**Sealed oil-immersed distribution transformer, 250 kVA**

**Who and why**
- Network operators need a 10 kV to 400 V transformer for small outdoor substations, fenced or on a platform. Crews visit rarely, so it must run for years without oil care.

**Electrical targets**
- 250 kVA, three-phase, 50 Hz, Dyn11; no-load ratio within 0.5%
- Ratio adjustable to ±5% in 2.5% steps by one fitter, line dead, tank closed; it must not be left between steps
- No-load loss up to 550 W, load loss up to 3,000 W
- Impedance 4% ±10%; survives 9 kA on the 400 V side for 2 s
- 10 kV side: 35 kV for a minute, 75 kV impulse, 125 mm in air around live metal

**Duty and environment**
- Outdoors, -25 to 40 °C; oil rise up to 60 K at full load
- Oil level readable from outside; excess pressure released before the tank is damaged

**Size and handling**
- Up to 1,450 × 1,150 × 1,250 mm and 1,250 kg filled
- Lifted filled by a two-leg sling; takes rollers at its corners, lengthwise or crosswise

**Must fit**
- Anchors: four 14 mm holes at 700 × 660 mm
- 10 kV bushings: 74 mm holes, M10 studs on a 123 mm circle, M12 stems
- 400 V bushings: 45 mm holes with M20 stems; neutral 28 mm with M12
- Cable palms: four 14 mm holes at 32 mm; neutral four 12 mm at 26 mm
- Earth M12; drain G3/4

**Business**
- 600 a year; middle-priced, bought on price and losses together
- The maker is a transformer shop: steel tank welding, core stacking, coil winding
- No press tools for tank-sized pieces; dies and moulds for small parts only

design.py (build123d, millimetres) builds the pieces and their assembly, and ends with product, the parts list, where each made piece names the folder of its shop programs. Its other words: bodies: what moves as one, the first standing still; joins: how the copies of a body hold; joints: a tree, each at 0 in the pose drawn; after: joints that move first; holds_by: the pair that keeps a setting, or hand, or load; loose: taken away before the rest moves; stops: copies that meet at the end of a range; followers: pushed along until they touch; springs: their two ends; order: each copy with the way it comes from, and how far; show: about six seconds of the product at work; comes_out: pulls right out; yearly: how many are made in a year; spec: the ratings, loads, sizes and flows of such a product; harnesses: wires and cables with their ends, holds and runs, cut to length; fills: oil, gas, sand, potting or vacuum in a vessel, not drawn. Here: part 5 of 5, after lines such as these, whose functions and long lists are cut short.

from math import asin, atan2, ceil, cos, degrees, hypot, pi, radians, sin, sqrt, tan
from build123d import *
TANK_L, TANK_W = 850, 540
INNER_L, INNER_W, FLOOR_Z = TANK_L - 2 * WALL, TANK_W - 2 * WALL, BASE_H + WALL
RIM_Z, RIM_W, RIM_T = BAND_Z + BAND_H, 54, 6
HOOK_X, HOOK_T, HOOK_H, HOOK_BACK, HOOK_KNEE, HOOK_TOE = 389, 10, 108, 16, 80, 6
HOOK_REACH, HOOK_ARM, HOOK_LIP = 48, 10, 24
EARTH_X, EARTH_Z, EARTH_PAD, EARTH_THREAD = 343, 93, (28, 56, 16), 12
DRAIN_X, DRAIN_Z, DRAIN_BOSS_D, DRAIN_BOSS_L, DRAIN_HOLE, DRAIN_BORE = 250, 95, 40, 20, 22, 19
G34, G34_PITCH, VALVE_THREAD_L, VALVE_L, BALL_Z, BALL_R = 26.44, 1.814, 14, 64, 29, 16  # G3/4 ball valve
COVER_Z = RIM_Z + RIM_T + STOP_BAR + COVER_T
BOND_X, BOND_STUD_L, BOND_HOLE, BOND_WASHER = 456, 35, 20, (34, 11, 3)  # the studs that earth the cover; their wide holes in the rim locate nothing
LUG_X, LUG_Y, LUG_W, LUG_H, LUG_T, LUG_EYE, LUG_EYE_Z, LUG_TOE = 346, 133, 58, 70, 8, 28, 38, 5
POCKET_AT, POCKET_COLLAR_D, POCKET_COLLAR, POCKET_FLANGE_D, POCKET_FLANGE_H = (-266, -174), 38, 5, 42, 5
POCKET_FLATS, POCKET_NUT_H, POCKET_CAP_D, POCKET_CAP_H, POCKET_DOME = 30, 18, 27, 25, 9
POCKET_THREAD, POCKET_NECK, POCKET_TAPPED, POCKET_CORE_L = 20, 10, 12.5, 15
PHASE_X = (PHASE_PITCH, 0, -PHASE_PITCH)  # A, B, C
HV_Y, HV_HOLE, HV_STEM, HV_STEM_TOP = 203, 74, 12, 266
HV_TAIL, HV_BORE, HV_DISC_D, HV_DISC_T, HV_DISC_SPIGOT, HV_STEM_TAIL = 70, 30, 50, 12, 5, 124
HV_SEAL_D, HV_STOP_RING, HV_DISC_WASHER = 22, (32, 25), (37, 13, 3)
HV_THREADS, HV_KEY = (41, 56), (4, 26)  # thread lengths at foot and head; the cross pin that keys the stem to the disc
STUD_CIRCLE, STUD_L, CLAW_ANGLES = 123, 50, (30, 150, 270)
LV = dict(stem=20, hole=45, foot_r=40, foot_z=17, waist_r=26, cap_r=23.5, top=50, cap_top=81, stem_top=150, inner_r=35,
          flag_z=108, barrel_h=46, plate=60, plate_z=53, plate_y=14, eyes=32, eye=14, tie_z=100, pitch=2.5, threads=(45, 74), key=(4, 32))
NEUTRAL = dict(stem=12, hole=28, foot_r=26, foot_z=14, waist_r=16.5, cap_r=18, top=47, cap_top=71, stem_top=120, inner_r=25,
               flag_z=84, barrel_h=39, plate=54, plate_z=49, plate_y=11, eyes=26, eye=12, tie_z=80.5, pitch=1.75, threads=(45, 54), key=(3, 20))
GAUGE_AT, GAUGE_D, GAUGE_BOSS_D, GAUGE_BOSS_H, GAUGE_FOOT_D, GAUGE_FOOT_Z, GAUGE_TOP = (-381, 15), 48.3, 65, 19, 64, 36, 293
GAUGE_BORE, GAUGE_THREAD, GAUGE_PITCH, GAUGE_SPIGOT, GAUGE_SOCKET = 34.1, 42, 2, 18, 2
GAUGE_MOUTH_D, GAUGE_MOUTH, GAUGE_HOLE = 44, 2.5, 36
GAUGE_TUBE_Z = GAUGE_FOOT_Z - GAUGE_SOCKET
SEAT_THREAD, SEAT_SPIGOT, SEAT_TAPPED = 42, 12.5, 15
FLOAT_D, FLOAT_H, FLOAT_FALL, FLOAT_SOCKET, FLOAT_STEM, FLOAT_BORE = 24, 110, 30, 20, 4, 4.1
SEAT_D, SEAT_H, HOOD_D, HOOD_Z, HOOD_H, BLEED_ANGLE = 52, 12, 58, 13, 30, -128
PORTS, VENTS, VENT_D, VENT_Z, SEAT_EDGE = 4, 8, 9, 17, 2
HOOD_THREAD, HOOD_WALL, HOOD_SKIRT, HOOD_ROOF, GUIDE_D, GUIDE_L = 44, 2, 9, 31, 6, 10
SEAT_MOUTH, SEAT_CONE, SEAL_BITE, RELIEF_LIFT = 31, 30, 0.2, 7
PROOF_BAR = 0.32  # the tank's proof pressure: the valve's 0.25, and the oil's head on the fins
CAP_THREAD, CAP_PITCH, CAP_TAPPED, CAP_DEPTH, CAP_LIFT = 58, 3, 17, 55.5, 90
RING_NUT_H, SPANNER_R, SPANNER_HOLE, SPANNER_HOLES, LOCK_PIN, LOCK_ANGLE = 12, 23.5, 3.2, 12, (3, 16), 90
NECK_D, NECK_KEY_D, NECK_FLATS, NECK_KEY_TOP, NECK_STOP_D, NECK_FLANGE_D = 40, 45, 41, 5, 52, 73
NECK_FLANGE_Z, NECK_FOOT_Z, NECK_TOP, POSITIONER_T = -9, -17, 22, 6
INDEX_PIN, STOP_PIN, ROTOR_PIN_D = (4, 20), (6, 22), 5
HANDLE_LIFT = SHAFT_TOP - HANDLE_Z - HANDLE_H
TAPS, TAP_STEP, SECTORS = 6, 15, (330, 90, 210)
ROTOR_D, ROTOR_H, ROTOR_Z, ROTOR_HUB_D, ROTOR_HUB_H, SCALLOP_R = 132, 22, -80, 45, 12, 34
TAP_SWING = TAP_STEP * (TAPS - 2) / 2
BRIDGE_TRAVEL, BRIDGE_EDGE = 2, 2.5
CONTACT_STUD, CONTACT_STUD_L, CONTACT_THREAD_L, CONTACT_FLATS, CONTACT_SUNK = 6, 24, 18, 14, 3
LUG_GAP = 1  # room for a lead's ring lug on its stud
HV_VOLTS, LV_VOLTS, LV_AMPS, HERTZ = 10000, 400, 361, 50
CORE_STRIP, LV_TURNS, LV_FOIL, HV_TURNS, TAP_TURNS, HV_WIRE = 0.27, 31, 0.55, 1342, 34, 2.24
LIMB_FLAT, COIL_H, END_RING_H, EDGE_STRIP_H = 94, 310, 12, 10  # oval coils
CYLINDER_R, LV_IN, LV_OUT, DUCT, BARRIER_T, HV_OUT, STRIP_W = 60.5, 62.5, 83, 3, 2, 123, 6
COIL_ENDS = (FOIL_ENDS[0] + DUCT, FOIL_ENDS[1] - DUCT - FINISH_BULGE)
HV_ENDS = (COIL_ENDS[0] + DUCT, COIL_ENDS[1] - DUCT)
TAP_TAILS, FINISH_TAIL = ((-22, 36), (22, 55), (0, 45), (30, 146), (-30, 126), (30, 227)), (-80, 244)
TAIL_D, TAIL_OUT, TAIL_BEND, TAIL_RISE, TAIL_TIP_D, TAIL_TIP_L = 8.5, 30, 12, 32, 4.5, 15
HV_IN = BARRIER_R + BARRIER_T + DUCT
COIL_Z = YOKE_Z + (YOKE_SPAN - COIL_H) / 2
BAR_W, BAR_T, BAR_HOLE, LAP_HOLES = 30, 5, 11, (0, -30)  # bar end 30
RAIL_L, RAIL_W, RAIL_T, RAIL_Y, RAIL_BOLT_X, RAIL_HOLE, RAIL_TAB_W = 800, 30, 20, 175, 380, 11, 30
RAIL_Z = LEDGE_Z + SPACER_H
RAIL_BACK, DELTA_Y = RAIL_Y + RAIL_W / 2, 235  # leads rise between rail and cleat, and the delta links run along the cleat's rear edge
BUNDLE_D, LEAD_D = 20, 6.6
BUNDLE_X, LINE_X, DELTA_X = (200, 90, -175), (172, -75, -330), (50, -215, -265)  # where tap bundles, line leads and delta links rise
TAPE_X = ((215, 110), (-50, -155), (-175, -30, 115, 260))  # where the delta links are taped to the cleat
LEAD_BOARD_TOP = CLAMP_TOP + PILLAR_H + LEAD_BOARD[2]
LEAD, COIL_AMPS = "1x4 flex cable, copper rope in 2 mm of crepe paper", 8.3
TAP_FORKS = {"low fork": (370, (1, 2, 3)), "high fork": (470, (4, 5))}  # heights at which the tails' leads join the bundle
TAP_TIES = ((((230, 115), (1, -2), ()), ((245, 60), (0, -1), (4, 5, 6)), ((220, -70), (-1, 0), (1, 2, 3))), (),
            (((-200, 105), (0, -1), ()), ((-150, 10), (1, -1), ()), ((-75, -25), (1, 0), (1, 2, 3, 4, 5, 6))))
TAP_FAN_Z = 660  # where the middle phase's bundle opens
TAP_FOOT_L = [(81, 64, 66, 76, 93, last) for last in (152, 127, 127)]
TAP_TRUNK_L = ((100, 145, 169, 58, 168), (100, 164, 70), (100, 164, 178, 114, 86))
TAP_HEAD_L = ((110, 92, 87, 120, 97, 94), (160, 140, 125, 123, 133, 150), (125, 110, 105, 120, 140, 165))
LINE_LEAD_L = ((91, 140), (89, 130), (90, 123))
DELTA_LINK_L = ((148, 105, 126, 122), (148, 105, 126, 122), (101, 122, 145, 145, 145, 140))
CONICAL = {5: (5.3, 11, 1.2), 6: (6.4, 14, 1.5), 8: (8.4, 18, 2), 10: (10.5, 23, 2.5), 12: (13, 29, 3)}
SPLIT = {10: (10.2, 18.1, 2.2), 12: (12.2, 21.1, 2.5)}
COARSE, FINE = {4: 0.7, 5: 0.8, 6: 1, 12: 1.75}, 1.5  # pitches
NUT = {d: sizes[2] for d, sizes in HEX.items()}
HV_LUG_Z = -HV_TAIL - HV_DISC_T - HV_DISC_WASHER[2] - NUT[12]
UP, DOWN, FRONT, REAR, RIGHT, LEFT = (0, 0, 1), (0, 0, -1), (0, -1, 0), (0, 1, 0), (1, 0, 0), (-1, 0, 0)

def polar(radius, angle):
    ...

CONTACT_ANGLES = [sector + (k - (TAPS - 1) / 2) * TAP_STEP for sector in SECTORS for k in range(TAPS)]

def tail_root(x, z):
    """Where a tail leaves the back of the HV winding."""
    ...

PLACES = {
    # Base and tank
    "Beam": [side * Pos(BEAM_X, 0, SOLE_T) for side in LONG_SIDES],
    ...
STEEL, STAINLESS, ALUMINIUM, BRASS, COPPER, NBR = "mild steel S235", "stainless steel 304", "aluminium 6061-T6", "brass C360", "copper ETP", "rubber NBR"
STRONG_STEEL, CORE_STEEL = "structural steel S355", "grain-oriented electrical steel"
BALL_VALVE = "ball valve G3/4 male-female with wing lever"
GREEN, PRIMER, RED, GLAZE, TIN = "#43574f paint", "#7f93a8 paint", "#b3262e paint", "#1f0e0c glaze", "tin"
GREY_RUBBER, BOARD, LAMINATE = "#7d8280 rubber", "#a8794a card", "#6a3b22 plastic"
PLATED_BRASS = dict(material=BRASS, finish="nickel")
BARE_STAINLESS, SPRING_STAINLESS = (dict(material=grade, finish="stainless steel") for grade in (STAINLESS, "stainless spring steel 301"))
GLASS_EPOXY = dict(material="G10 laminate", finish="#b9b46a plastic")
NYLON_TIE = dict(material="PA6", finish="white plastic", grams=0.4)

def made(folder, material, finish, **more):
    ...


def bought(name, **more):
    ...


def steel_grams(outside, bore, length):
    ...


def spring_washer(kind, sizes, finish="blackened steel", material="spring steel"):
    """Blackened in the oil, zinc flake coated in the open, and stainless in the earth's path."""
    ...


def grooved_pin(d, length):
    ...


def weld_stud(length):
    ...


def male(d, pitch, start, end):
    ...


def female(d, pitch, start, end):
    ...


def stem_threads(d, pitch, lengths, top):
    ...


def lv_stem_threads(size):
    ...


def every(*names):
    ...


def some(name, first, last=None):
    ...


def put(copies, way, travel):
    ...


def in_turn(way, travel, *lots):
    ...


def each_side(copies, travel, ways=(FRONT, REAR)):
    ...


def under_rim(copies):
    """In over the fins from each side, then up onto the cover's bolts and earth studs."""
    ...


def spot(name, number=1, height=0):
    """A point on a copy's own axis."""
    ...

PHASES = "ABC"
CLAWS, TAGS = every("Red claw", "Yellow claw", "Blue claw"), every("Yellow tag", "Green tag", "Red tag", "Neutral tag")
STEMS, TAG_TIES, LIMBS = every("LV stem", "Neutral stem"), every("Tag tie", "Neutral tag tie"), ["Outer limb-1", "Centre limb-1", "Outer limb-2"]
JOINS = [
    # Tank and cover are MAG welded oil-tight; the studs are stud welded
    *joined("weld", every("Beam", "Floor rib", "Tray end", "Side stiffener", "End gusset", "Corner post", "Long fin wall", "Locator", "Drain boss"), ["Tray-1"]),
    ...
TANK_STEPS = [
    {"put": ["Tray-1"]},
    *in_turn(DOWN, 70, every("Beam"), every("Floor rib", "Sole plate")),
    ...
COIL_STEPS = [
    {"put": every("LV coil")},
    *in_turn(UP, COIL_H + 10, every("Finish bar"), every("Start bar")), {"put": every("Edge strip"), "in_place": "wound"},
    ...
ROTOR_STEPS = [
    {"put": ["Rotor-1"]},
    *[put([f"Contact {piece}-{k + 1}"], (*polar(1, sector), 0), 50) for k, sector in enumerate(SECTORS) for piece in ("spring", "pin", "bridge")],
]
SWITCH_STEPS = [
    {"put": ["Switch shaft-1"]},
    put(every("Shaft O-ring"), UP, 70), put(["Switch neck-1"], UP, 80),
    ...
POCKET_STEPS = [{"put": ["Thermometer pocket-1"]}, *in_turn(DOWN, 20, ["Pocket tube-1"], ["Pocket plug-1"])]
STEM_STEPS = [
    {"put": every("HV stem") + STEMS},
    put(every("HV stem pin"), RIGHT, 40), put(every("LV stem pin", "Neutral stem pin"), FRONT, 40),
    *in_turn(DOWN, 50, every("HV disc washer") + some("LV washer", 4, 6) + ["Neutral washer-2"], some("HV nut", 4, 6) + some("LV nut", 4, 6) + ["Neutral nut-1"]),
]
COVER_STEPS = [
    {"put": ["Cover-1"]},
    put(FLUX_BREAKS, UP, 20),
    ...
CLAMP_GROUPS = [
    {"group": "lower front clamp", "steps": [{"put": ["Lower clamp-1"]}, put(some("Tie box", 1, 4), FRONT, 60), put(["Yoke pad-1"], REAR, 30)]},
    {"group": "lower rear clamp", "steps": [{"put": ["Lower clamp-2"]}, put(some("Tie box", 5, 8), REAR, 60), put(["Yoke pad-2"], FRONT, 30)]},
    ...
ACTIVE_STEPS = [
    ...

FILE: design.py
    *in_turn(DOWN, 30, some("LV washer", 7, 9) + ["Neutral washer-3"], some("LV nut", 7, 9) + ["Neutral nut-2"]), put(every("LV lock nut", "Neutral lock nut"), DOWN, 22),
    *in_turn(DOWN, 30, some("HV nut", 7, 9), every("HV lock nut")),
    *in_turn(REAR, 100, ["Lead cleat-1"], every("Lead cleat washer"), every("Lead cleat nut")),
]

GAUGE_GROUPS = [
    {"group": "float", "steps": [{"put": ["Float stem-1"]}, put(["Float-1"], DOWN, 30), *in_turn(UP, 100, ["Blue marker-1"], ["Red marker-1"])]},
    {"group": "disc", "steps": [{"put": ["Relief disc-1"]}, *in_turn(UP, 30, ["Relief seal-1"], ["Seal shroud-1"])]},
    {"group": "gauge", "steps": [{"put": ["Gauge foot-1"]},
                                 *in_turn(UP, 240, ["Gauge tube-1"], ["Glass gasket-1"], ["Sight glass-1"], ["Glass gasket-2"], ["@float"]),
                                 *in_turn(UP, 50, ["Valve seat-1"], ["@disc"], ["Relief spring-1"], ["Relief cap-1"]),
                                 *in_turn((*polar(1, BLEED_ANGLE), 0), 20, ["Bleed ball-1"], ["Bleed screw-1"])]},
]

ROLLER_GROUPS = [
    {"group": "wheel", "steps": [{"put": ["Roller wheel-1"]}, put(["Roller sleeve-1"], FRONT, 70)]},
    {"group": "roller", "steps": [{"put": ["Roller plate-1"]}, *in_turn(RIGHT, 170, every("Roller cheek"), every("Roller bolt"), ["@wheel"]),
                                  *in_turn(LEFT, 30, every("Roller washer"), every("Roller nut")),
                                  *each_side(every("Axle washer"), 30), put(["Axle bolt-1"], FRONT, 120), put(["Axle nut-1"], REAR, 30)]},
]

# The active part is dried under vacuum first. Oil goes in through the gauge's boss and last through its open tube, before the valve is fitted,
# while the bushings are vented at their top nuts; here the gauge goes on whole
CLOSING_STEPS = [
    put(["Cover gasket-1"], UP, 30), put(["@active part"], UP, 730),
    *in_turn(UP, 50, every("Cover washer"), every("Cover bolt")), put(every("Stud washer"), DOWN, 30),
    *under_rim(every("Cover spring washer", "Stud spring washer")), *under_rim(every("Cover nut", "Stud nut")),
    put(every("Bolt cap"), UP, 20), *in_turn(UP, 80, ["Gauge gasket-1", "Cap gasket-1", "Pocket gasket-1"], ["@gauge"], ["Switch cap-1", "Pocket nut-1"], ["Pocket cap-1", "Warning plate-1"]),
    *in_turn(UP, 50, some("HV washer", 4, 6), some("HV terminal nut", 1, 3), every("HV tag"), some("HV terminal nut", 4, 6), every("LV flag", "Neutral flag")),
    put(every("Pinch bolt"), LEFT, 35), *in_turn(RIGHT, 25, every("Pinch washer"), every("Pinch nut")),
    put(TAGS, FRONT, 150), {"put": TAG_TIES, "in_place": "tied"},
    *each_side(every("Earth washer"), 30), *each_side(every("Earth spring washer"), 30), *each_side(every("Earth bolt"), 30),
    *in_turn(FRONT, 40, ["Rating plate-1"], every("Plate rivet"), ["Thermometer-1"]), {"put": every("Thermometer tie"), "in_place": "tied"},
    put(["@roller"], FRONT, 120),
]


def tail_end(phase, tail):
    """The bare tip of one of an HV coil's tails."""
    tip = PLACES["HV coil"][phase] * Pos(*tail_root(*tail)) * Pos(0, TAIL_OUT, TAIL_RISE)
    # The lead is brazed to it with resistance tongs, well clear of the turns, and the joint is wrapped in crepe paper
    return {"on": f"HV coil-{phase + 1}", "by": "weld", "at": list(tip.position), "out": UP, "row": RIGHT, "after": COVER_HUNG}


def coil_start(phase):
    """The top of the first layer, under the end ring's notch; the lead leans away from the clamp."""
    return {"on": f"HV coil-{phase + 1}", "by": "weld", "at": [PHASE_X[phase], COIL_ENDS[0] + HV_IN + HV_WIRE / 2, COIL_Z + COIL_H - END_RING_H], "out": [0, 1, 2], "row": RIGHT}


def cleat_hold(x, diameter=LEAD_D):
    return {"by": "Lead cleat-1", "at": [x, RAIL_BACK + diameter / 2, RAIL_Z + RAIL_T / 2], "along": UP, "after": "Lead cleat-1"}


def stem_lug(phase, way, under):
    """One of the two lugs between the nuts at the foot of an HV stem."""
    face = [PHASE_X[phase] + way[0] * (HV_STEM / 2 + 1), HV_Y, COVER_Z + HV_LUG_Z - 2 * LUG_GAP * under]
    return {"on": f"HV nut-{phase + (7 if under else 4)}", "by": "ring M12", "at": face, "out": way, "row": UP if under else DOWN, "after": COVER_HUNG}


def lead(net, start="coil", end="stem"):
    return {"kind": LEAD, "d": LEAD_D, "from": start, "to": end, "cores": [[net, "1", "1", "brown", COIL_AMPS]]}


def run_through(stations, lengths):
    first, *rest = stations
    return [first, *[item for pair in zip(lengths, rest) for item in pair]]


def tap_leads(phase):
    """Six leads gather from the coil's tails and pass the cleat as one bundle, wrapped in cotton tape.
    The middle phase's opens behind its contacts; the others are taped along the lead board."""
    taps, first = range(1, TAPS + 1), TAPS * phase
    tails = {f"tail{k}": tail_end(phase, tail) for k, tail in zip(taps, TAP_TAILS)}
    lugs = {f"tap{k}": {"on": f"Contact nut-{first + k}", "by": "ring M6", "at": spot("Contact nut", first + k, NUT[6]), "out": [*polar(1, angle), 0], "row": UP}
            for k, angle in zip(taps, CONTACT_ANGLES[first:])}
    holds = {fork: {"at": [PHASE_X[phase], HV_ENDS[0] + HV_OUT + TAIL_OUT, z], "along": UP} for fork, (z, _) in TAP_FORKS.items()}
    holds["cleat"] = cleat_hold(BUNDLE_X[phase], BUNDLE_D)
    enters, leaves = {k: fork for fork, (_, joining) in TAP_FORKS.items() for k in joining}, {}
    for k, (place, way, leaving) in enumerate(TAP_TIES[phase]):
        holds[f"tape{k + 1}"] = {"by": "tape", "on": "Lead board-1", "at": [*place, LEAD_BOARD_TOP + BUNDLE_D / 2], "along": [*way, 0]}
        leaves.update(dict.fromkeys(leaving, f"tape{k + 1}"))
    if not leaves:
        holds["fan"] = {"at": [BUNDLE_X[phase], RAIL_BACK + BUNDLE_D / 2, TAP_FAN_Z], "along": UP}
    return {"name": f"Tap leads {PHASES[phase]}", "after": "Contact nut-1", "ends": {**tails, **lugs},
            "holds": {name: {"after": COVER_HUNG, **hold} for name, hold in holds.items()},
            "runs": [{"via": run_through(holds, TAP_TRUNK_L[phase]), "cover": "white tape"},
                     *[[f"tail{k}", length, enters.get(k, "cleat")] for k, length in zip(taps, TAP_FOOT_L[phase])],
                     *[[leaves.get(k, "fan"), length, f"tap{k}"] for k, length in zip(taps, TAP_HEAD_L[phase])]],
            "cables": [lead(f"{PHASES[phase]} tap{k}", f"tail{k}", f"tap{k}") for k in taps]}


def line_lead(phase):
    """From a coil's finish to its own stem."""
    return {"name": f"Line lead {PHASES[phase]}", "after": COVER_HUNG, "ends": {"coil": tail_end(phase, FINISH_TAIL), "stem": stem_lug(phase, LEFT, False)},
            "holds": {"cleat": cleat_hold(LINE_X[phase])}, "runs": [run_through(("coil", "cleat", "stem"), LINE_LEAD_L[phase])], "cables": [lead(f"Line {PHASES[phase]}")]}


def delta_link(phase):
    """From a coil's start, to which it is brazed before winding begins, to the next phase's stem. It is taped along the cleat's rear edge,
    behind the leads that it crosses: the long one from C to A on top, the other two underneath."""
    to = (phase + 1) % len(PHASES)
    z = RAIL_Z - LEAD_D / 2 if to else RAIL_Z + RAIL_T + LEAD_D / 2
    cleat = {"cleat": cleat_hold(DELTA_X[phase])}
    tapes = {f"tape{k + 1}": {"by": "tape", "on": "Lead cleat-1", "at": [x, DELTA_Y, z], "along": RIGHT, "after": "Lead cleat-1"} for k, x in enumerate(TAPE_X[phase])}
    holds = {**tapes, **cleat} if to else {**cleat, **tapes}
    return {"name": f"Delta link {PHASES[phase]}{PHASES[to]}", "after": "HV coil-1", "ends": {"coil": coil_start(phase), "stem": stem_lug(to, RIGHT, True)},
            "holds": holds, "runs": [run_through(("coil", *holds, "stem"), DELTA_LINK_L[phase])], "cables": [lead(f"Line {PHASES[to]}")]}


COVER_HUNG = "Neutral nut-2"  # the step after which the leads are joined up
CAP_OFF = 360 * CAP_LIFT / CAP_PITCH

product = {
    "name": "Oil-immersed distribution transformer, 250 kVA, 10/0.4 kV",
    "yearly": 600,
    "pieces": {
        "Beam": made("beam", STEEL, GREEN),
        "Sole plate": made("sole_plate", STEEL, GREEN),
        "Floor rib": made("floor_rib", STEEL, GREEN),
        "Tray": made("tray", STEEL, GREEN),
        "Tray end": made("tray_end", STEEL, GREEN),
        "Side stiffener": made("side_stiffener", STEEL, GREEN),
        "End gusset": made("end_gusset", STEEL, GREEN),
        "Corner post": made("corner_post", STEEL, GREEN),
        "Long band": made("long_band", STEEL, GREEN),
        "End band": made("end_band", STEEL, GREEN),
        "Long rim": made("long_rim", STEEL, GREEN),
        "End rim": made("end_rim", STEEL, GREEN),
        "Long stop bar": made("long_stop_bar", STEEL, GREEN),
        "End stop bar": made("end_stop_bar", STEEL, GREEN),
        "Long gasket bar": made("long_gasket_bar", STEEL, GREEN),
        "End gasket bar": made("end_gasket_bar", STEEL, GREEN),
        "Stud seat": made("stud_seat", **BARE_STAINLESS),
        "Long fin wall": made("long_fin_wall", STEEL, GREEN),
        "End fin wall": made("end_fin_wall", STEEL, GREEN),
        "Long fin rod": made("long_fin_rod", STEEL, GREEN),
        "End fin rod": made("end_fin_rod", STEEL, GREEN),
        "Lifting hook": made("lifting_hook", STRONG_STEEL, GREEN),
        "Sling guard": made("sling_guard", STEEL, GREEN),
        "Locator": made("locator", STEEL, GREEN),
        "Earth pad": made("earth_pad", STAINLESS, GREEN, threads=[female(EARTH_THREAD, COARSE[EARTH_THREAD], 0, EARTH_PAD[2])]),
        "Earth washer": bought("ISO7089 M12", **BARE_STAINLESS),
        "Earth spring washer": spring_washer("split", SPLIT[12], **SPRING_STAINLESS),
        "Earth bolt": bought("ISO4017 M12x20", **BARE_STAINLESS),
        "Drain boss": made("drain_boss", STEEL, GREEN, threads=[female(G34, G34_PITCH, 0, DRAIN_BOSS_L)]),
        "Drain valve": bought(BALL_VALVE, material="brass CW617N", finish="brass", grams=260,
                              threads=[male(G34, G34_PITCH, 0, -VALVE_THREAD_L), female(G34, G34_PITCH, VALVE_L - VALVE_THREAD_L, VALVE_L)]),
        "Drain lever": bought(BALL_VALVE, material="brass CW617N", finish=RED, grams=110),
        "Plug ring": bought("copper sealing ring 27 x 32 x 2", material="copper", finish="copper", grams=4),
        "Drain plug": bought("hexagon plug G3/4", material="brass CW617N", finish="brass", grams=110, threads=[male(G34, G34_PITCH, 0, -12)]),
        "Plate holder": made("plate_holder", STEEL, GREEN),
        "Rating plate": made("rating_plate", "brass C260", "#6b5140 paint"),
        "Plate rivet": bought("RIVET 4x3"),
        "Thermometer": bought("stem thermometer 0 to 120 C in its sleeve", material="HDPE", finish="#b4b2b8 plastic", grams=70),
        "Thermometer tie": bought("cable tie 2.5 x 150", **NYLON_TIE, flexible=True),
        "Roller plate": made("roller_plate", STEEL, "#1f4470 paint"),
        "Roller cheek": made("roller_cheek", STEEL, "#1f4470 paint"),
        "Roller wheel": made("roller_wheel", "steel C45", "zinc steel"),
        "Roller sleeve": made("roller_sleeve", "phosphor bronze", "bronze"),
        "Axle washer": bought("ISO7089 M12"),
        "Axle bolt": bought("ISO4017 M12x100"),
        "Axle nut": bought("ISO7040 M12"),
        "Roller bolt": bought("ISO4017 M8x25"),
        "Roller washer": bought("ISO7089 M8"),
        "Roller nut": bought("ISO4032 M8"),
        "Cover": made("cover", STEEL, GREEN),
        "Phase flux break": made("phase_flux_break", STAINLESS, GREEN),
        "Neutral flux break": made("neutral_flux_break", STAINLESS, GREEN),
        "Cover gasket": made("cover_gasket", NBR, "black rubber"),
        "Cover washer": bought("ISO7089 M10"),
        "Cover bolt": bought("ISO4017 M10x40"),
        "Cover spring washer": spring_washer("conical", CONICAL[10], "zinc steel"),
        "Cover nut": bought("ISO4032 M10"),
        "Bolt cap": bought("push-on cap for a 16 mm hexagon head", material="HDPE", finish="#9b9e9e plastic", grams=4),
        "Earth stud": weld_stud(BOND_STUD_L),
        "Stud washer": bought("extra large plain washer 11 x 34 x 3", **BARE_STAINLESS, grams=steel_grams(*BOND_WASHER)),
        "Stud spring washer": spring_washer("conical", CONICAL[10], **SPRING_STAINLESS),
        "Stud nut": bought("ISO4032 M10", **BARE_STAINLESS),
        "Lifting lug": made("lifting_lug", STEEL, GREEN),
        "Cover tab": made("cover_tab", STEEL, GREEN),
        "Thermometer pocket": made("thermometer_pocket", STEEL, GREEN, threads=[male(POCKET_THREAD, FINE, POCKET_COLLAR, POCKET_COLLAR + POCKET_NECK)]),
        "Pocket tube": made("pocket_tube", STEEL, GREEN),
        "Pocket plug": made("pocket_plug", STEEL, GREEN),
        "Pocket gasket": made("pocket_gasket", NBR, "black rubber"),
        "Pocket nut": made("pocket_nut", BRASS, "brass", threads=[female(POCKET_THREAD, FINE, 0, POCKET_TAPPED), male(POCKET_THREAD, FINE, POCKET_NUT_H, POCKET_NUT_H + POCKET_NECK)]),
        "Pocket cap": made("pocket_cap", STEEL, "#16281f paint", threads=[female(POCKET_THREAD, FINE, 0, POCKET_TAPPED)]),
        "HV gasket": made("hv_gasket", NBR, GREY_RUBBER),
        "HV porcelain": made("hv_porcelain", "porcelain", GLAZE),
        "HV seal": made("hv_seal", NBR, GREY_RUBBER),
        "HV stop ring": made("hv_stop_ring", "G10 laminate", "#7d8280 plastic"),
        "HV cap": made("hv_cap", "porcelain", GLAZE),
        "HV stem": made("hv_stem", BRASS, TIN, threads=stem_threads(HV_STEM, COARSE[HV_STEM], HV_THREADS, HV_STEM_TAIL + HV_STEM_TOP)),
        "HV stem pin": grooved_pin(*HV_KEY),
        "HV disc": made("hv_disc", "bakelite", LAMINATE),
        "HV disc washer": bought("large plain washer 13 x 37 x 3", **BARE_STAINLESS, grams=steel_grams(*HV_DISC_WASHER)),
        "HV washer": bought("ISO7089 M12", **PLATED_BRASS),
        "HV nut": bought("ISO4032 M12", **PLATED_BRASS),
        "HV lock nut": bought("ISO4035 M12", **PLATED_BRASS),
        "HV terminal nut": bought("ISO4035 M12", **PLATED_BRASS),
        "HV tag": made("phase_tag", STAINLESS, "#b4b6b6 paint"),
        "Claw stud": weld_stud(STUD_L),
        "Red claw": made("claw", STEEL, RED),
        "Yellow claw": made("claw", STEEL, "#d9921a paint"),
        "Blue claw": made("claw", STEEL, "#1668b0 paint"),
        "Claw washer": spring_washer("split", SPLIT[10], "zinc steel"),
        "Claw nut": bought("ISO4032 M10"),
        "LV gasket": made("lv_gasket", NBR, GREY_RUBBER),
        "LV porcelain": made("lv_porcelain", "porcelain", GLAZE),
        "LV seal": made("lv_seal", NBR, GREY_RUBBER),
        "LV cap": made("lv_cap", "porcelain", GLAZE),
        "LV pad": made("lv_pad", "pressboard", BOARD),
        "LV inner ring": made("lv_inner_ring", "porcelain", GLAZE),
        "LV stem": made("lv_stem", COPPER, TIN, threads=lv_stem_threads(LV)),
        "LV flag": made("lv_flag", "brass CC754S", TIN, threads=[female(LV["stem"], LV["pitch"], 0, LV["barrel_h"])]),
        "Neutral gasket": made("neutral_gasket", NBR, GREY_RUBBER),
        "Neutral porcelain": made("neutral_porcelain", "porcelain", GLAZE),
        "Neutral seal": made("neutral_seal", NBR, GREY_RUBBER),
        "Neutral cap": made("neutral_cap", "porcelain", GLAZE),
        "Neutral pad": made("neutral_pad", "pressboard", BOARD),
        "Neutral inner ring": made("neutral_inner_ring", "porcelain", GLAZE),
        "Neutral stem": made("neutral_stem", COPPER, TIN, threads=lv_stem_threads(NEUTRAL)),
        "Neutral flag": made("neutral_flag", "brass CC754S", TIN, threads=[female(NEUTRAL["stem"], NEUTRAL["pitch"], 0, NEUTRAL["barrel_h"])]),
        "LV stem pin": grooved_pin(*LV["key"]),
        "Neutral stem pin": grooved_pin(*NEUTRAL["key"]),
        "LV washer": bought("ISO7089 M20", **PLATED_BRASS),
        "LV nut": bought("ISO4035 M20", **PLATED_BRASS),
        "LV lock nut": bought("ISO4035 M20", **PLATED_BRASS),
        "Neutral washer": bought("ISO7089 M12", **PLATED_BRASS),
        "Neutral nut": bought("ISO4032 M12", **PLATED_BRASS),
        "Neutral lock nut": bought("ISO4035 M12", **PLATED_BRASS),
        "Neutral top nut": bought("ISO4035 M12", **PLATED_BRASS),
        "Pinch bolt": bought("ISO4017 M6x20"),
        "Pinch washer": spring_washer("conical", CONICAL[6], "zinc steel"),
        "Pinch nut": bought("ISO4032 M6"),
        "Tag tie": bought("cable tie 2.5 x 140", **NYLON_TIE),
        "Neutral tag tie": bought("cable tie 2.5 x 120", **NYLON_TIE),
        "Yellow tag": made("phase_tag", STAINLESS, "#d6a528 paint"),
        "Green tag": made("phase_tag", STAINLESS, "#1c8062 paint"),
        "Red tag": made("phase_tag", STAINLESS, "#b83440 paint"),
        "Neutral tag": made("phase_tag", STAINLESS, "#b4b6b6 paint"),
        "Gauge boss": made("gauge_boss", STEEL, GREEN, threads=[female(GAUGE_THREAD, GAUGE_PITCH, 0, GAUGE_BOSS_H - GAUGE_MOUTH)]),
        "Gauge gasket": made("gauge_gasket", NBR, "black rubber"),
        "Gauge foot": made("gauge_foot", STEEL, GREEN, threads=[male(GAUGE_THREAD, GAUGE_PITCH, -GAUGE_SPIGOT, 0)]),
        "Gauge tube": made("gauge_tube", STEEL, GREEN, threads=[female(SEAT_THREAD, FINE, GAUGE_TOP - GAUGE_TUBE_Z - SEAT_TAPPED, GAUGE_TOP - GAUGE_TUBE_Z)]),
        "Glass gasket": made("glass_gasket", NBR, "black rubber"),
        "Sight glass": made("sight_glass", "borosilicate glass 3.3", "clear"),
        "Float": made("float", "foam", "black foam"),  # hard, oil-proof nitrile foam
        "Float stem": made("float_stem", ALUMINIUM, "aluminium"),
        "Blue marker": made("level_marker", "PA6", "#27478f plastic"),

        "Red marker": made("level_marker", "PA6", "#c0281e plastic"),
        "Valve seat": made("valve_seat", BRASS, "chrome", threads=[male(SEAT_THREAD, FINE, -SEAT_SPIGOT, 0), male(HOOD_THREAD, FINE, VENT_Z + VENT_D / 2, HOOD_ROOF)]),
        "Bleed ball": bought("BALL 4", material=STAINLESS),
        "Bleed screw": bought("ISO4026 M5x5", material=STAINLESS),
        "Relief seal": bought("ORING 25x3", material=NBR),
        "Relief disc": made("relief_disc", BRASS, "brass"),
        "Seal shroud": made("seal_shroud", BRASS, "brass"),
        "Relief spring": made("relief_spring", STAINLESS, "stainless steel"),
        "Relief cap": made("relief_cap", ALUMINIUM, RED, threads=[female(HOOD_THREAD, FINE, HOOD_SKIRT, HOOD_ROOF - HOOD_Z)]),
        "Switch ring": made("switch_ring", STEEL, GREEN),
        "Switch gasket": made("switch_gasket", NBR, "black rubber"),
        "Switch neck": made("switch_neck", ALUMINIUM, "aluminium", threads=[male(NECK_D, FINE, NECK_KEY_TOP, NECK_TOP)]),
        "Ring nut": made("ring_nut", BRASS, "nickel", threads=[female(NECK_D, FINE, 0, RING_NUT_H), male(CAP_THREAD, CAP_PITCH, 0, RING_NUT_H)]),
        "Positioner": made("positioner", STAINLESS, "stainless steel"),
        "Positioner screw": bought("ISO10642 M4x12"),
        "Stop pin": grooved_pin(*STOP_PIN),
        "Lock pin": grooved_pin(*LOCK_PIN),
        "Switch shaft": made("switch_shaft", **GLASS_EPOXY),
        "Shaft O-ring": bought("ORING 12x2", material=NBR),
        "Shaft clip": bought("DIN6799 12"),
        "Tap handle": made("tap_handle", ALUMINIUM, "aluminium"),
        "Index pin": grooved_pin(*INDEX_PIN),
        "Handle spring": made("handle_spring", STAINLESS, "stainless steel"),
        "Handle retainer": made("handle_retainer", STAINLESS, "stainless steel"),
        "Handle screw": bought("ISO7380 M5x12"),
        "Cap gasket": made("cap_gasket", NBR, "black rubber"),
        "Switch cap": made("switch_cap", ALUMINIUM, "nickel", threads=[female(CAP_THREAD, CAP_PITCH, 0, CAP_TAPPED)]),
        "Warning plate": made("warning_plate", STAINLESS, "#d6a528 paint"),
        "Padlock lug": made("padlock_lug", STEEL, GREEN),
        "Switch base": made("switch_base", "BMC", "black plastic"),
        "Base washer": spring_washer("conical", CONICAL[5]),
        "Base screw": bought("ISO4762 M5x16"),
        "Fixed contact": made("fixed_contact", BRASS, "silver", threads=[male(CONTACT_STUD, COARSE[CONTACT_STUD], CONTACT_STUD_L - CONTACT_THREAD_L, CONTACT_STUD_L)]),
        "Contact washer": bought("ISO7089 M6", **PLATED_BRASS),
        "Tap lug washer": spring_washer("conical", CONICAL[6]),
        "Contact nut": bought("ISO4032 M6", **PLATED_BRASS),
        "Rotor": made("rotor", "phenolic laminate", LAMINATE),
        "Rotor pin": grooved_pin(ROTOR_PIN_D, ROTOR_HUB_D),
        "Contact bridge": made("contact_bridge", COPPER, "silver"),
        "Contact pin": made("contact_pin", BRASS, "brass"),
        "Contact spring": made("contact_spring", "spring steel", "steel"),
        "Bottom yoke": made("bottom_yoke", CORE_STEEL, "steel"),
        "Top yoke": made("top_yoke", CORE_STEEL, "steel"),
        "Outer limb": made("outer_limb", CORE_STEEL, "steel"),
        "Centre limb": made("centre_limb", CORE_STEEL, "steel"),
        "Yoke pad": made("yoke_pad", "pressboard", BOARD),
        "Lower clamp": made("lower_clamp", STEEL, PRIMER),
        "Upper clamp": made("upper_clamp", STEEL, PRIMER),
        "Tie box": made("tie_box", STEEL, PRIMER),
        "Cross rod": bought("ROD M12x270"),
        "Cross washer": bought("ISO7089 M12"),
        "Cross nut": bought("ISO4032 M12"),
        "Cross lock nut": bought("ISO4035 M12"),
        "Tie rod": bought("ROD M12x580"),
        "Tie sleeve": made("tie_sleeve", "insulation winding", BOARD),
        "Tie washer": spring_washer("conical", CONICAL[12]),
        "Tie nut": bought("ISO4032 M12"),
        "Tie lock nut": bought("ISO4035 M12"),
        "Core foot": made("core_foot", STEEL, PRIMER),
        "Foot pad": made("foot_pad", "pressboard", BOARD),
        "Foot spacer": made("foot_spacer", STEEL, PRIMER),
        "Foot washer": spring_washer("conical", CONICAL[12]),
        "Foot bolt": bought("ISO4017 M12x40"),
        "Yoke tie": made("yoke_tie", STEEL, PRIMER),
        "Yoke tie pad": made("foot_pad", "pressboard", BOARD),
        "Yoke tie spacer": made("yoke_tie_spacer", STEEL, PRIMER),
        "Yoke tie bolt": bought("ISO4017 M12x55"),
        "Yoke tie washer": spring_washer("conical", CONICAL[12]),
        "Yoke tie nut": bought("ISO4032 M12"),
        "Hanger": made("hanger", STEEL, PRIMER),
        "Hanger bolt": bought("ISO4017 M12x35"),
        "Hanger packing": bought("ISO7089 M12"),
        "Hanger washer": spring_washer("conical", CONICAL[12]),
        "Hanger nut": bought("ISO4032 M12"),
        "Earth strap": made("earth_strap", COPPER, TIN),
        "Strap washer": bought("ISO7089 M8"),
        "Strap bolt": bought("ISO4017 M8x20"),
        "Strap spring washer": spring_washer("conical", CONICAL[8]),
        "Strap nut": bought("ISO4032 M8"),
        "Core cylinder": made("core_cylinder", "insulation winding", BOARD),
        "Limb wedge": made("limb_wedge", "pressboard", BOARD),
        "Limb packing": made("limb_packing", "pressboard", BOARD),
        "LV coil": made("lv_coil", "copper winding", "copper"),
        "Edge strip": made("edge_strip", "insulation winding", BOARD),
        "Duct strip": made("duct_strip", "pressboard", BOARD),
        "Coil barrier": made("coil_barrier", "insulation winding", BOARD),
        "HV coil": made("hv_coil", "copper winding", "copper"),
        "End ring": made("end_ring", "laminated pressboard", BOARD),
        "Coil binding": made("coil_binding", "insulation winding", "#ddd5bd card", flexible=True),
        "Pressure block": made("pressure_block", "densified wood", "beech"),
        "Yoke shield": made("yoke_shield", "pressboard", BOARD),
        "Phase barrier": made("phase_barrier", "pressboard", BOARD),
        "Phase strip": made("phase_strip", "pressboard", BOARD),
        "Start bar": made("start_bar", COPPER, "copper"),
        "Finish bar": made("finish_bar", COPPER, "copper"),
        "Link a": made("link_a", COPPER, TIN),
        "Link b": made("link_b", COPPER, TIN),
        "Link c": made("link_c", COPPER, TIN),
        "Star bar": made("star_bar", COPPER, TIN),
        "Phase bow": made("phase_bow", "laminated busbar copper", "copper"),
        "Neutral bow": made("neutral_bow", "laminated busbar copper", "copper"),
        "Bow washer": bought("ISO7089 M12"),
        "Bow bolt": bought("ISO4017 M12x30"),
        "Bow spring washer": spring_washer("conical", CONICAL[12]),
        "Bow nut": bought("ISO4032 M12"),
        "Lap washer": bought("ISO7089 M10"),
        "Lap spring washer": spring_washer("conical", CONICAL[10]),
        "Lap bolt": bought("ISO4017 M10x25"),
        "Lap nut": bought("ISO4032 M10"),
        "Cleat bracket": made("cleat_bracket", STEEL, PRIMER),
        "Bar cleat": made("bar_cleat", "densified wood", "beech"),
        "Cleat spacer": made("cleat_spacer", "pressboard", BOARD),
        "Cleat washer": spring_washer("conical", CONICAL[8]),
        "Cleat bolt": bought("ISO4017 M8x65"),
        "Cleat nut": bought("ISO4032 M8"),
        "Rail tab": made("rail_tab", STEEL, PRIMER),
        "Rail spacer": made("foot_spacer", STEEL, PRIMER),
        "Lead rail": made("lead_rail", "densified wood", "beech"),
        "Rail washer": spring_washer("conical", CONICAL[10]),
        "Rail bolt": bought("ISO4017 M10x60"),
        "Rail nut": bought("ISO4032 M10"),
        "Lead cleat": made("lead_cleat", "densified wood", "beech"),
        "Lead cleat washer": bought("ISO7089 M8", **GLASS_EPOXY),
        "Lead cleat nut": bought("ISO4032 M8", **GLASS_EPOXY),
        "Lead cleat bolt": bought("ISO4017 M8x90", **GLASS_EPOXY),
        "Lead shield": made("lead_shield", "pressboard", BOARD),
        "Board pillar": made("board_pillar", STEEL, PRIMER),
        "Lead board": made("lead_board", "pressboard", BOARD),
        "Board washer": spring_washer("conical", CONICAL[8]),
        "Board bolt": bought("ISO4017 M8x70"),
        "Board nut": bought("ISO4032 M8"),
    },
    "bodies": {
        "tank": ["Tray-1"],
        "cap": ["Switch cap-1", "Warning plate-1"],
        "rotor": every("Switch shaft", "Shaft O-ring", "Shaft clip", "Rotor", "Rotor pin", "Contact spring", "Handle spring", "Handle retainer", "Handle screw"),
        "handle": every("Tap handle", "Index pin"),
        **{f"bridge {phase}": [f"Contact bridge-{k + 1}", f"Contact pin-{k + 1}"] for k, phase in enumerate(PHASES)},
        "float": every("Float", "Float stem", "Blue marker", "Red marker"),
        "disc": every("Relief disc", "Relief seal", "Seal shroud"),
        "ball": ["Drain lever-1"],
        "roller": every("Roller plate", "Roller cheek", "Roller sleeve", "Axle washer", "Axle bolt", "Axle nut", "Roller bolt", "Roller washer", "Roller nut"),
        "wheel": ["Roller wheel-1"],
    },
    "joins": JOINS,
    "joints": [
        {"name": "cap", "type": "screw", "on": "tank", "moves": "cap", "at": spot("Switch cap"), "axis": UP, "pitch": CAP_PITCH, "range": [0, CAP_OFF], "comes_out": True},
        {"name": "tap", "type": "hinge", "on": "tank", "moves": "rotor", "at": spot("Switch shaft"), "axis": UP, "range": [-TAP_SWING, TAP_SWING],
         "after": {"cap": CAP_OFF, "handle": HANDLE_LIFT}, "holds_by": ["Index pin-1", "Positioner-1"]},
        {"name": "handle", "type": "slide", "on": "rotor", "moves": "handle", "at": spot("Tap handle"), "axis": UP, "range": [0, HANDLE_LIFT], "after": {"cap": CAP_OFF}},
        *[{"name": f"contact {phase}", "type": "slide", "on": "rotor", "moves": f"bridge {phase}", "at": spot("Contact bridge", k + 1), "axis": (*polar(1, SECTORS[k]), 0),
           "range": [-BRIDGE_TRAVEL, 0]} for k, phase in enumerate(PHASES)],
        # Buoyancy holds the float up; the spring holds the disc shut until the oil's pressure lifts it
        {"name": "oil level", "type": "slide", "on": "tank", "moves": "float", "at": spot("Float"), "axis": UP, "range": [-FLOAT_FALL, 0], "holds_by": "load"},
        {"name": "relief", "type": "slide", "on": "tank", "moves": "disc", "at": spot("Relief disc"), "axis": UP, "range": [0, RELIEF_LIFT], "holds_by": "load"},
        {"name": "drain", "type": "hinge", "on": "tank", "moves": "ball", "at": spot("Drain lever"), "axis": UP, "range": [0, 90], "holds_by": ["Drain valve-1", "Drain lever-1"]},
        {"name": "roller", "type": "slide", "on": "tank", "moves": "roller", "at": spot("Roller wheel"), "axis": FRONT, "range": [0, 150], "loose": True},
        {"name": "wheel", "type": "hinge", "on": "roller", "moves": "wheel", "at": spot("Roller wheel"), "axis": REAR},
    ],
    "stops": [
        {"joint": "cap", "at": 0, "between": ["Switch cap-1", "Cap gasket-1"]},
        {"joint": "tap", "at": -TAP_SWING, "between": ["Tap handle-1", "Stop pin-1"]},
        {"joint": "tap", "at": TAP_SWING, "between": ["Tap handle-1", "Stop pin-2"]},
        {"joint": "handle", "at": 0, "between": ["Tap handle-1", "Switch shaft-1"]},
        {"joint": "handle", "at": HANDLE_LIFT, "between": ["Tap handle-1", "Handle retainer-1"]},
        {"joint": "oil level", "at": 0, "between": ["Float stem-1", "Valve seat-1"]},
        {"joint": "oil level", "at": -FLOAT_FALL, "between": ["Float-1", "Gauge foot-1"]},
        {"joint": "relief", "at": 0, "between": ["Relief seal-1", "Valve seat-1"]},
        {"joint": "relief", "at": RELIEF_LIFT, "between": ["Relief disc-1", "Relief cap-1"]},
        *[{"joint": "drain", "at": angle, "between": ["Drain lever-1", "Drain valve-1"]} for angle in (0, 90)],
    ],
    "followers": [{"joint": f"contact {phase}", "between": [f"Contact bridge-{k + 1}", *some("Fixed contact", TAPS * k + 1, TAPS * (k + 1))], "toward": 1}
                  for k, phase in enumerate(PHASES)],
    "springs": [
        {"copy": "Handle spring-1", "from": ["handle", spot("Handle spring")], "to": ["rotor", spot("Handle retainer")]},
        {"copy": "Relief spring-1", "from": ["disc", spot("Relief spring")], "to": ["tank", spot("Valve seat", height=HOOD_ROOF)]},
        *[{"copy": f"Contact spring-{k + 1}", "from": ["rotor", spot("Contact spring", k + 1)], "to": [f"bridge {phase}", spot("Contact pin", k + 1)]} for k, phase in enumerate(PHASES)],
    ],
    # Supply: 10 kV, 14.4 A from the network to the three HV stems. The coils are in delta, 8.3 A each: a coil's outer finish is on its own
    # stem and its inner start on the next phase's, and its break is closed by the two tap leads that its bridge joins. The six tap leads
    # come by turns from the two sides of the break, so each step of the switch cuts out 34 turns, or 2.5%.
    # Output: 400 V, 361 A from each foil coil by finish bar, link, laminated bow, stem and flag; the start bars meet in the star bar at the neutral.
    # Vector group: all six coils have one hand and their finish on the line, so a to neutral is in phase with A to B and leads A by 30 degrees: Dyn11.
    # Protection: the network's 25 A fuses and surge arresters lie ahead of the bare terminals, and the unit stands fenced or on a pole.
    # Earth: the core by its one strap to the clamp, on by the hangers to the cover, by the two earth studs to the rim's seats, and from the tray's two pads;
    # every bare contact in the open is stainless.
    "harnesses": [harness(k) for harness in (tap_leads, line_lead, delta_link) for k in range(len(PHASES))],
    "fills": [{"in": "Tray-1", "of": "mineral oil", "litres": 260}],
    "order": [
        *TANK_STEPS,
        {"group": "coils", "steps": COIL_STEPS},
        {"group": "rotor", "steps": ROTOR_STEPS},
        {"group": "tap switch", "steps": SWITCH_STEPS},
        {"group": "handle", "steps": [{"put": ["Tap handle-1"]}, put(["Index pin-1"], DOWN, 30)]},
        {"group": "pocket", "steps": POCKET_STEPS},
        {"group": "stems", "steps": STEM_STEPS},
        {"group": "cover", "steps": COVER_STEPS},
        *CLAMP_GROUPS,
        {"group": "rail", "steps": [{"put": ["Lead rail-1"]}, put(every("Lead cleat bolt"), FRONT, 100)]},
        {"group": "active part", "steps": ACTIVE_STEPS},
        *GAUGE_GROUPS,
        *ROLLER_GROUPS,
        *CLOSING_STEPS,
    ],
    "show": [
        {"move": {"cap": CAP_OFF}, "seconds": 1.2},
        {"move": {"handle": HANDLE_LIFT}, "seconds": 0.3},
        {"move": {"tap": TAP_SWING}, "seconds": 0.6},
        {"move": {"tap": -TAP_SWING}, "seconds": 1},
        {"move": {"tap": 0}, "seconds": 0.6},
        {"move": {"handle": 0}, "seconds": 0.3},
        {"move": {"cap": 0, "relief": RELIEF_LIFT}, "seconds": 1},
        {"move": {"relief": 0, "drain": 90, "oil level": -FLOAT_FALL}, "seconds": 0.8},
        {"move": {"drain": 0, "oil level": 0}, "seconds": 0.7},
    ],
    "spec": {
        # The volts and the impulse level are the HV side's, the amps and the fault current the LV side's
        "volts": HV_VOLTS, "amps": LV_AMPS, "hz": HERTZ, "ka": 9, "bil_kv": 75, "watts_lost": 3150, "cooling": "ONAN",
        # The proof test, the tap handle, half the filled weight on each hook and a quarter on each lug
        "loads": [{"in": "Tray-1", "bar": PROOF_BAR}, {"joint": "tap", "newton_metres": 3},
                  {"on": "Lifting hook-1", "newtons": 5400, "way": UP, "at": [HOOK_X, -TANK_W / 2 - RIM_W / 2, RIM_Z - HOOK_ARM]},
                  {"on": "Lifting lug-1", "newtons": 2700, "way": UP, "at": spot("Lifting lug", height=LUG_EYE_Z + LUG_EYE / 2)}],
        "flows": [
            {"of": "mineral oil", "bar": 0.3, "in": [DRAIN_X, INNER_W / 2 - 10, DRAIN_Z], "out": spot("Drain valve", height=VALVE_L - VALVE_THREAD_L - 1),
             "open": {"drain": 90}, "shut": {"drain": 0}, "bore": 15},
            {"of": "mineral oil", "bar": 0.3, "in": spot("Gauge boss"), "out": list((PLACES["Valve seat"][0] * Pos(HOOD_THREAD / 2 + 2, 0, VENT_Z)).position),
             "open": {"relief": RELIEF_LIFT}, "shut": {"relief": 0}},
        ],
        "grams": 1100000,
        "mates": [
            ["LV porcelain-1", "bushing 1/630"], ["Neutral porcelain-1", "bushing 1/250"], ["HV porcelain-1", "bushing 24/250"],
            ["Cover-1", "tank hole 1/630", spot("LV porcelain"), UP], ["Cover-1", "tank hole 1/250", spot("Neutral porcelain"), UP],
            ["Cover-1", "tank hole 24/250", spot("HV porcelain"), UP],  # the standard's hole and stud circle, but three claws in place of four
            ["HV stem-1", "stud M12", spot("HV washer"), UP], ["Fixed contact-1", "stud M6", spot("Contact washer"), UP],
            ["Start bar-1", "bar end 30", spot("Lap washer", 7), FRONT], ["Finish bar-1", "bar end 30", spot("Lap washer", height=-BAR_T), FRONT], ["Earth pad-1", "M12"], ["Drain valve-1", "G3/4"],
        ],
    },
}
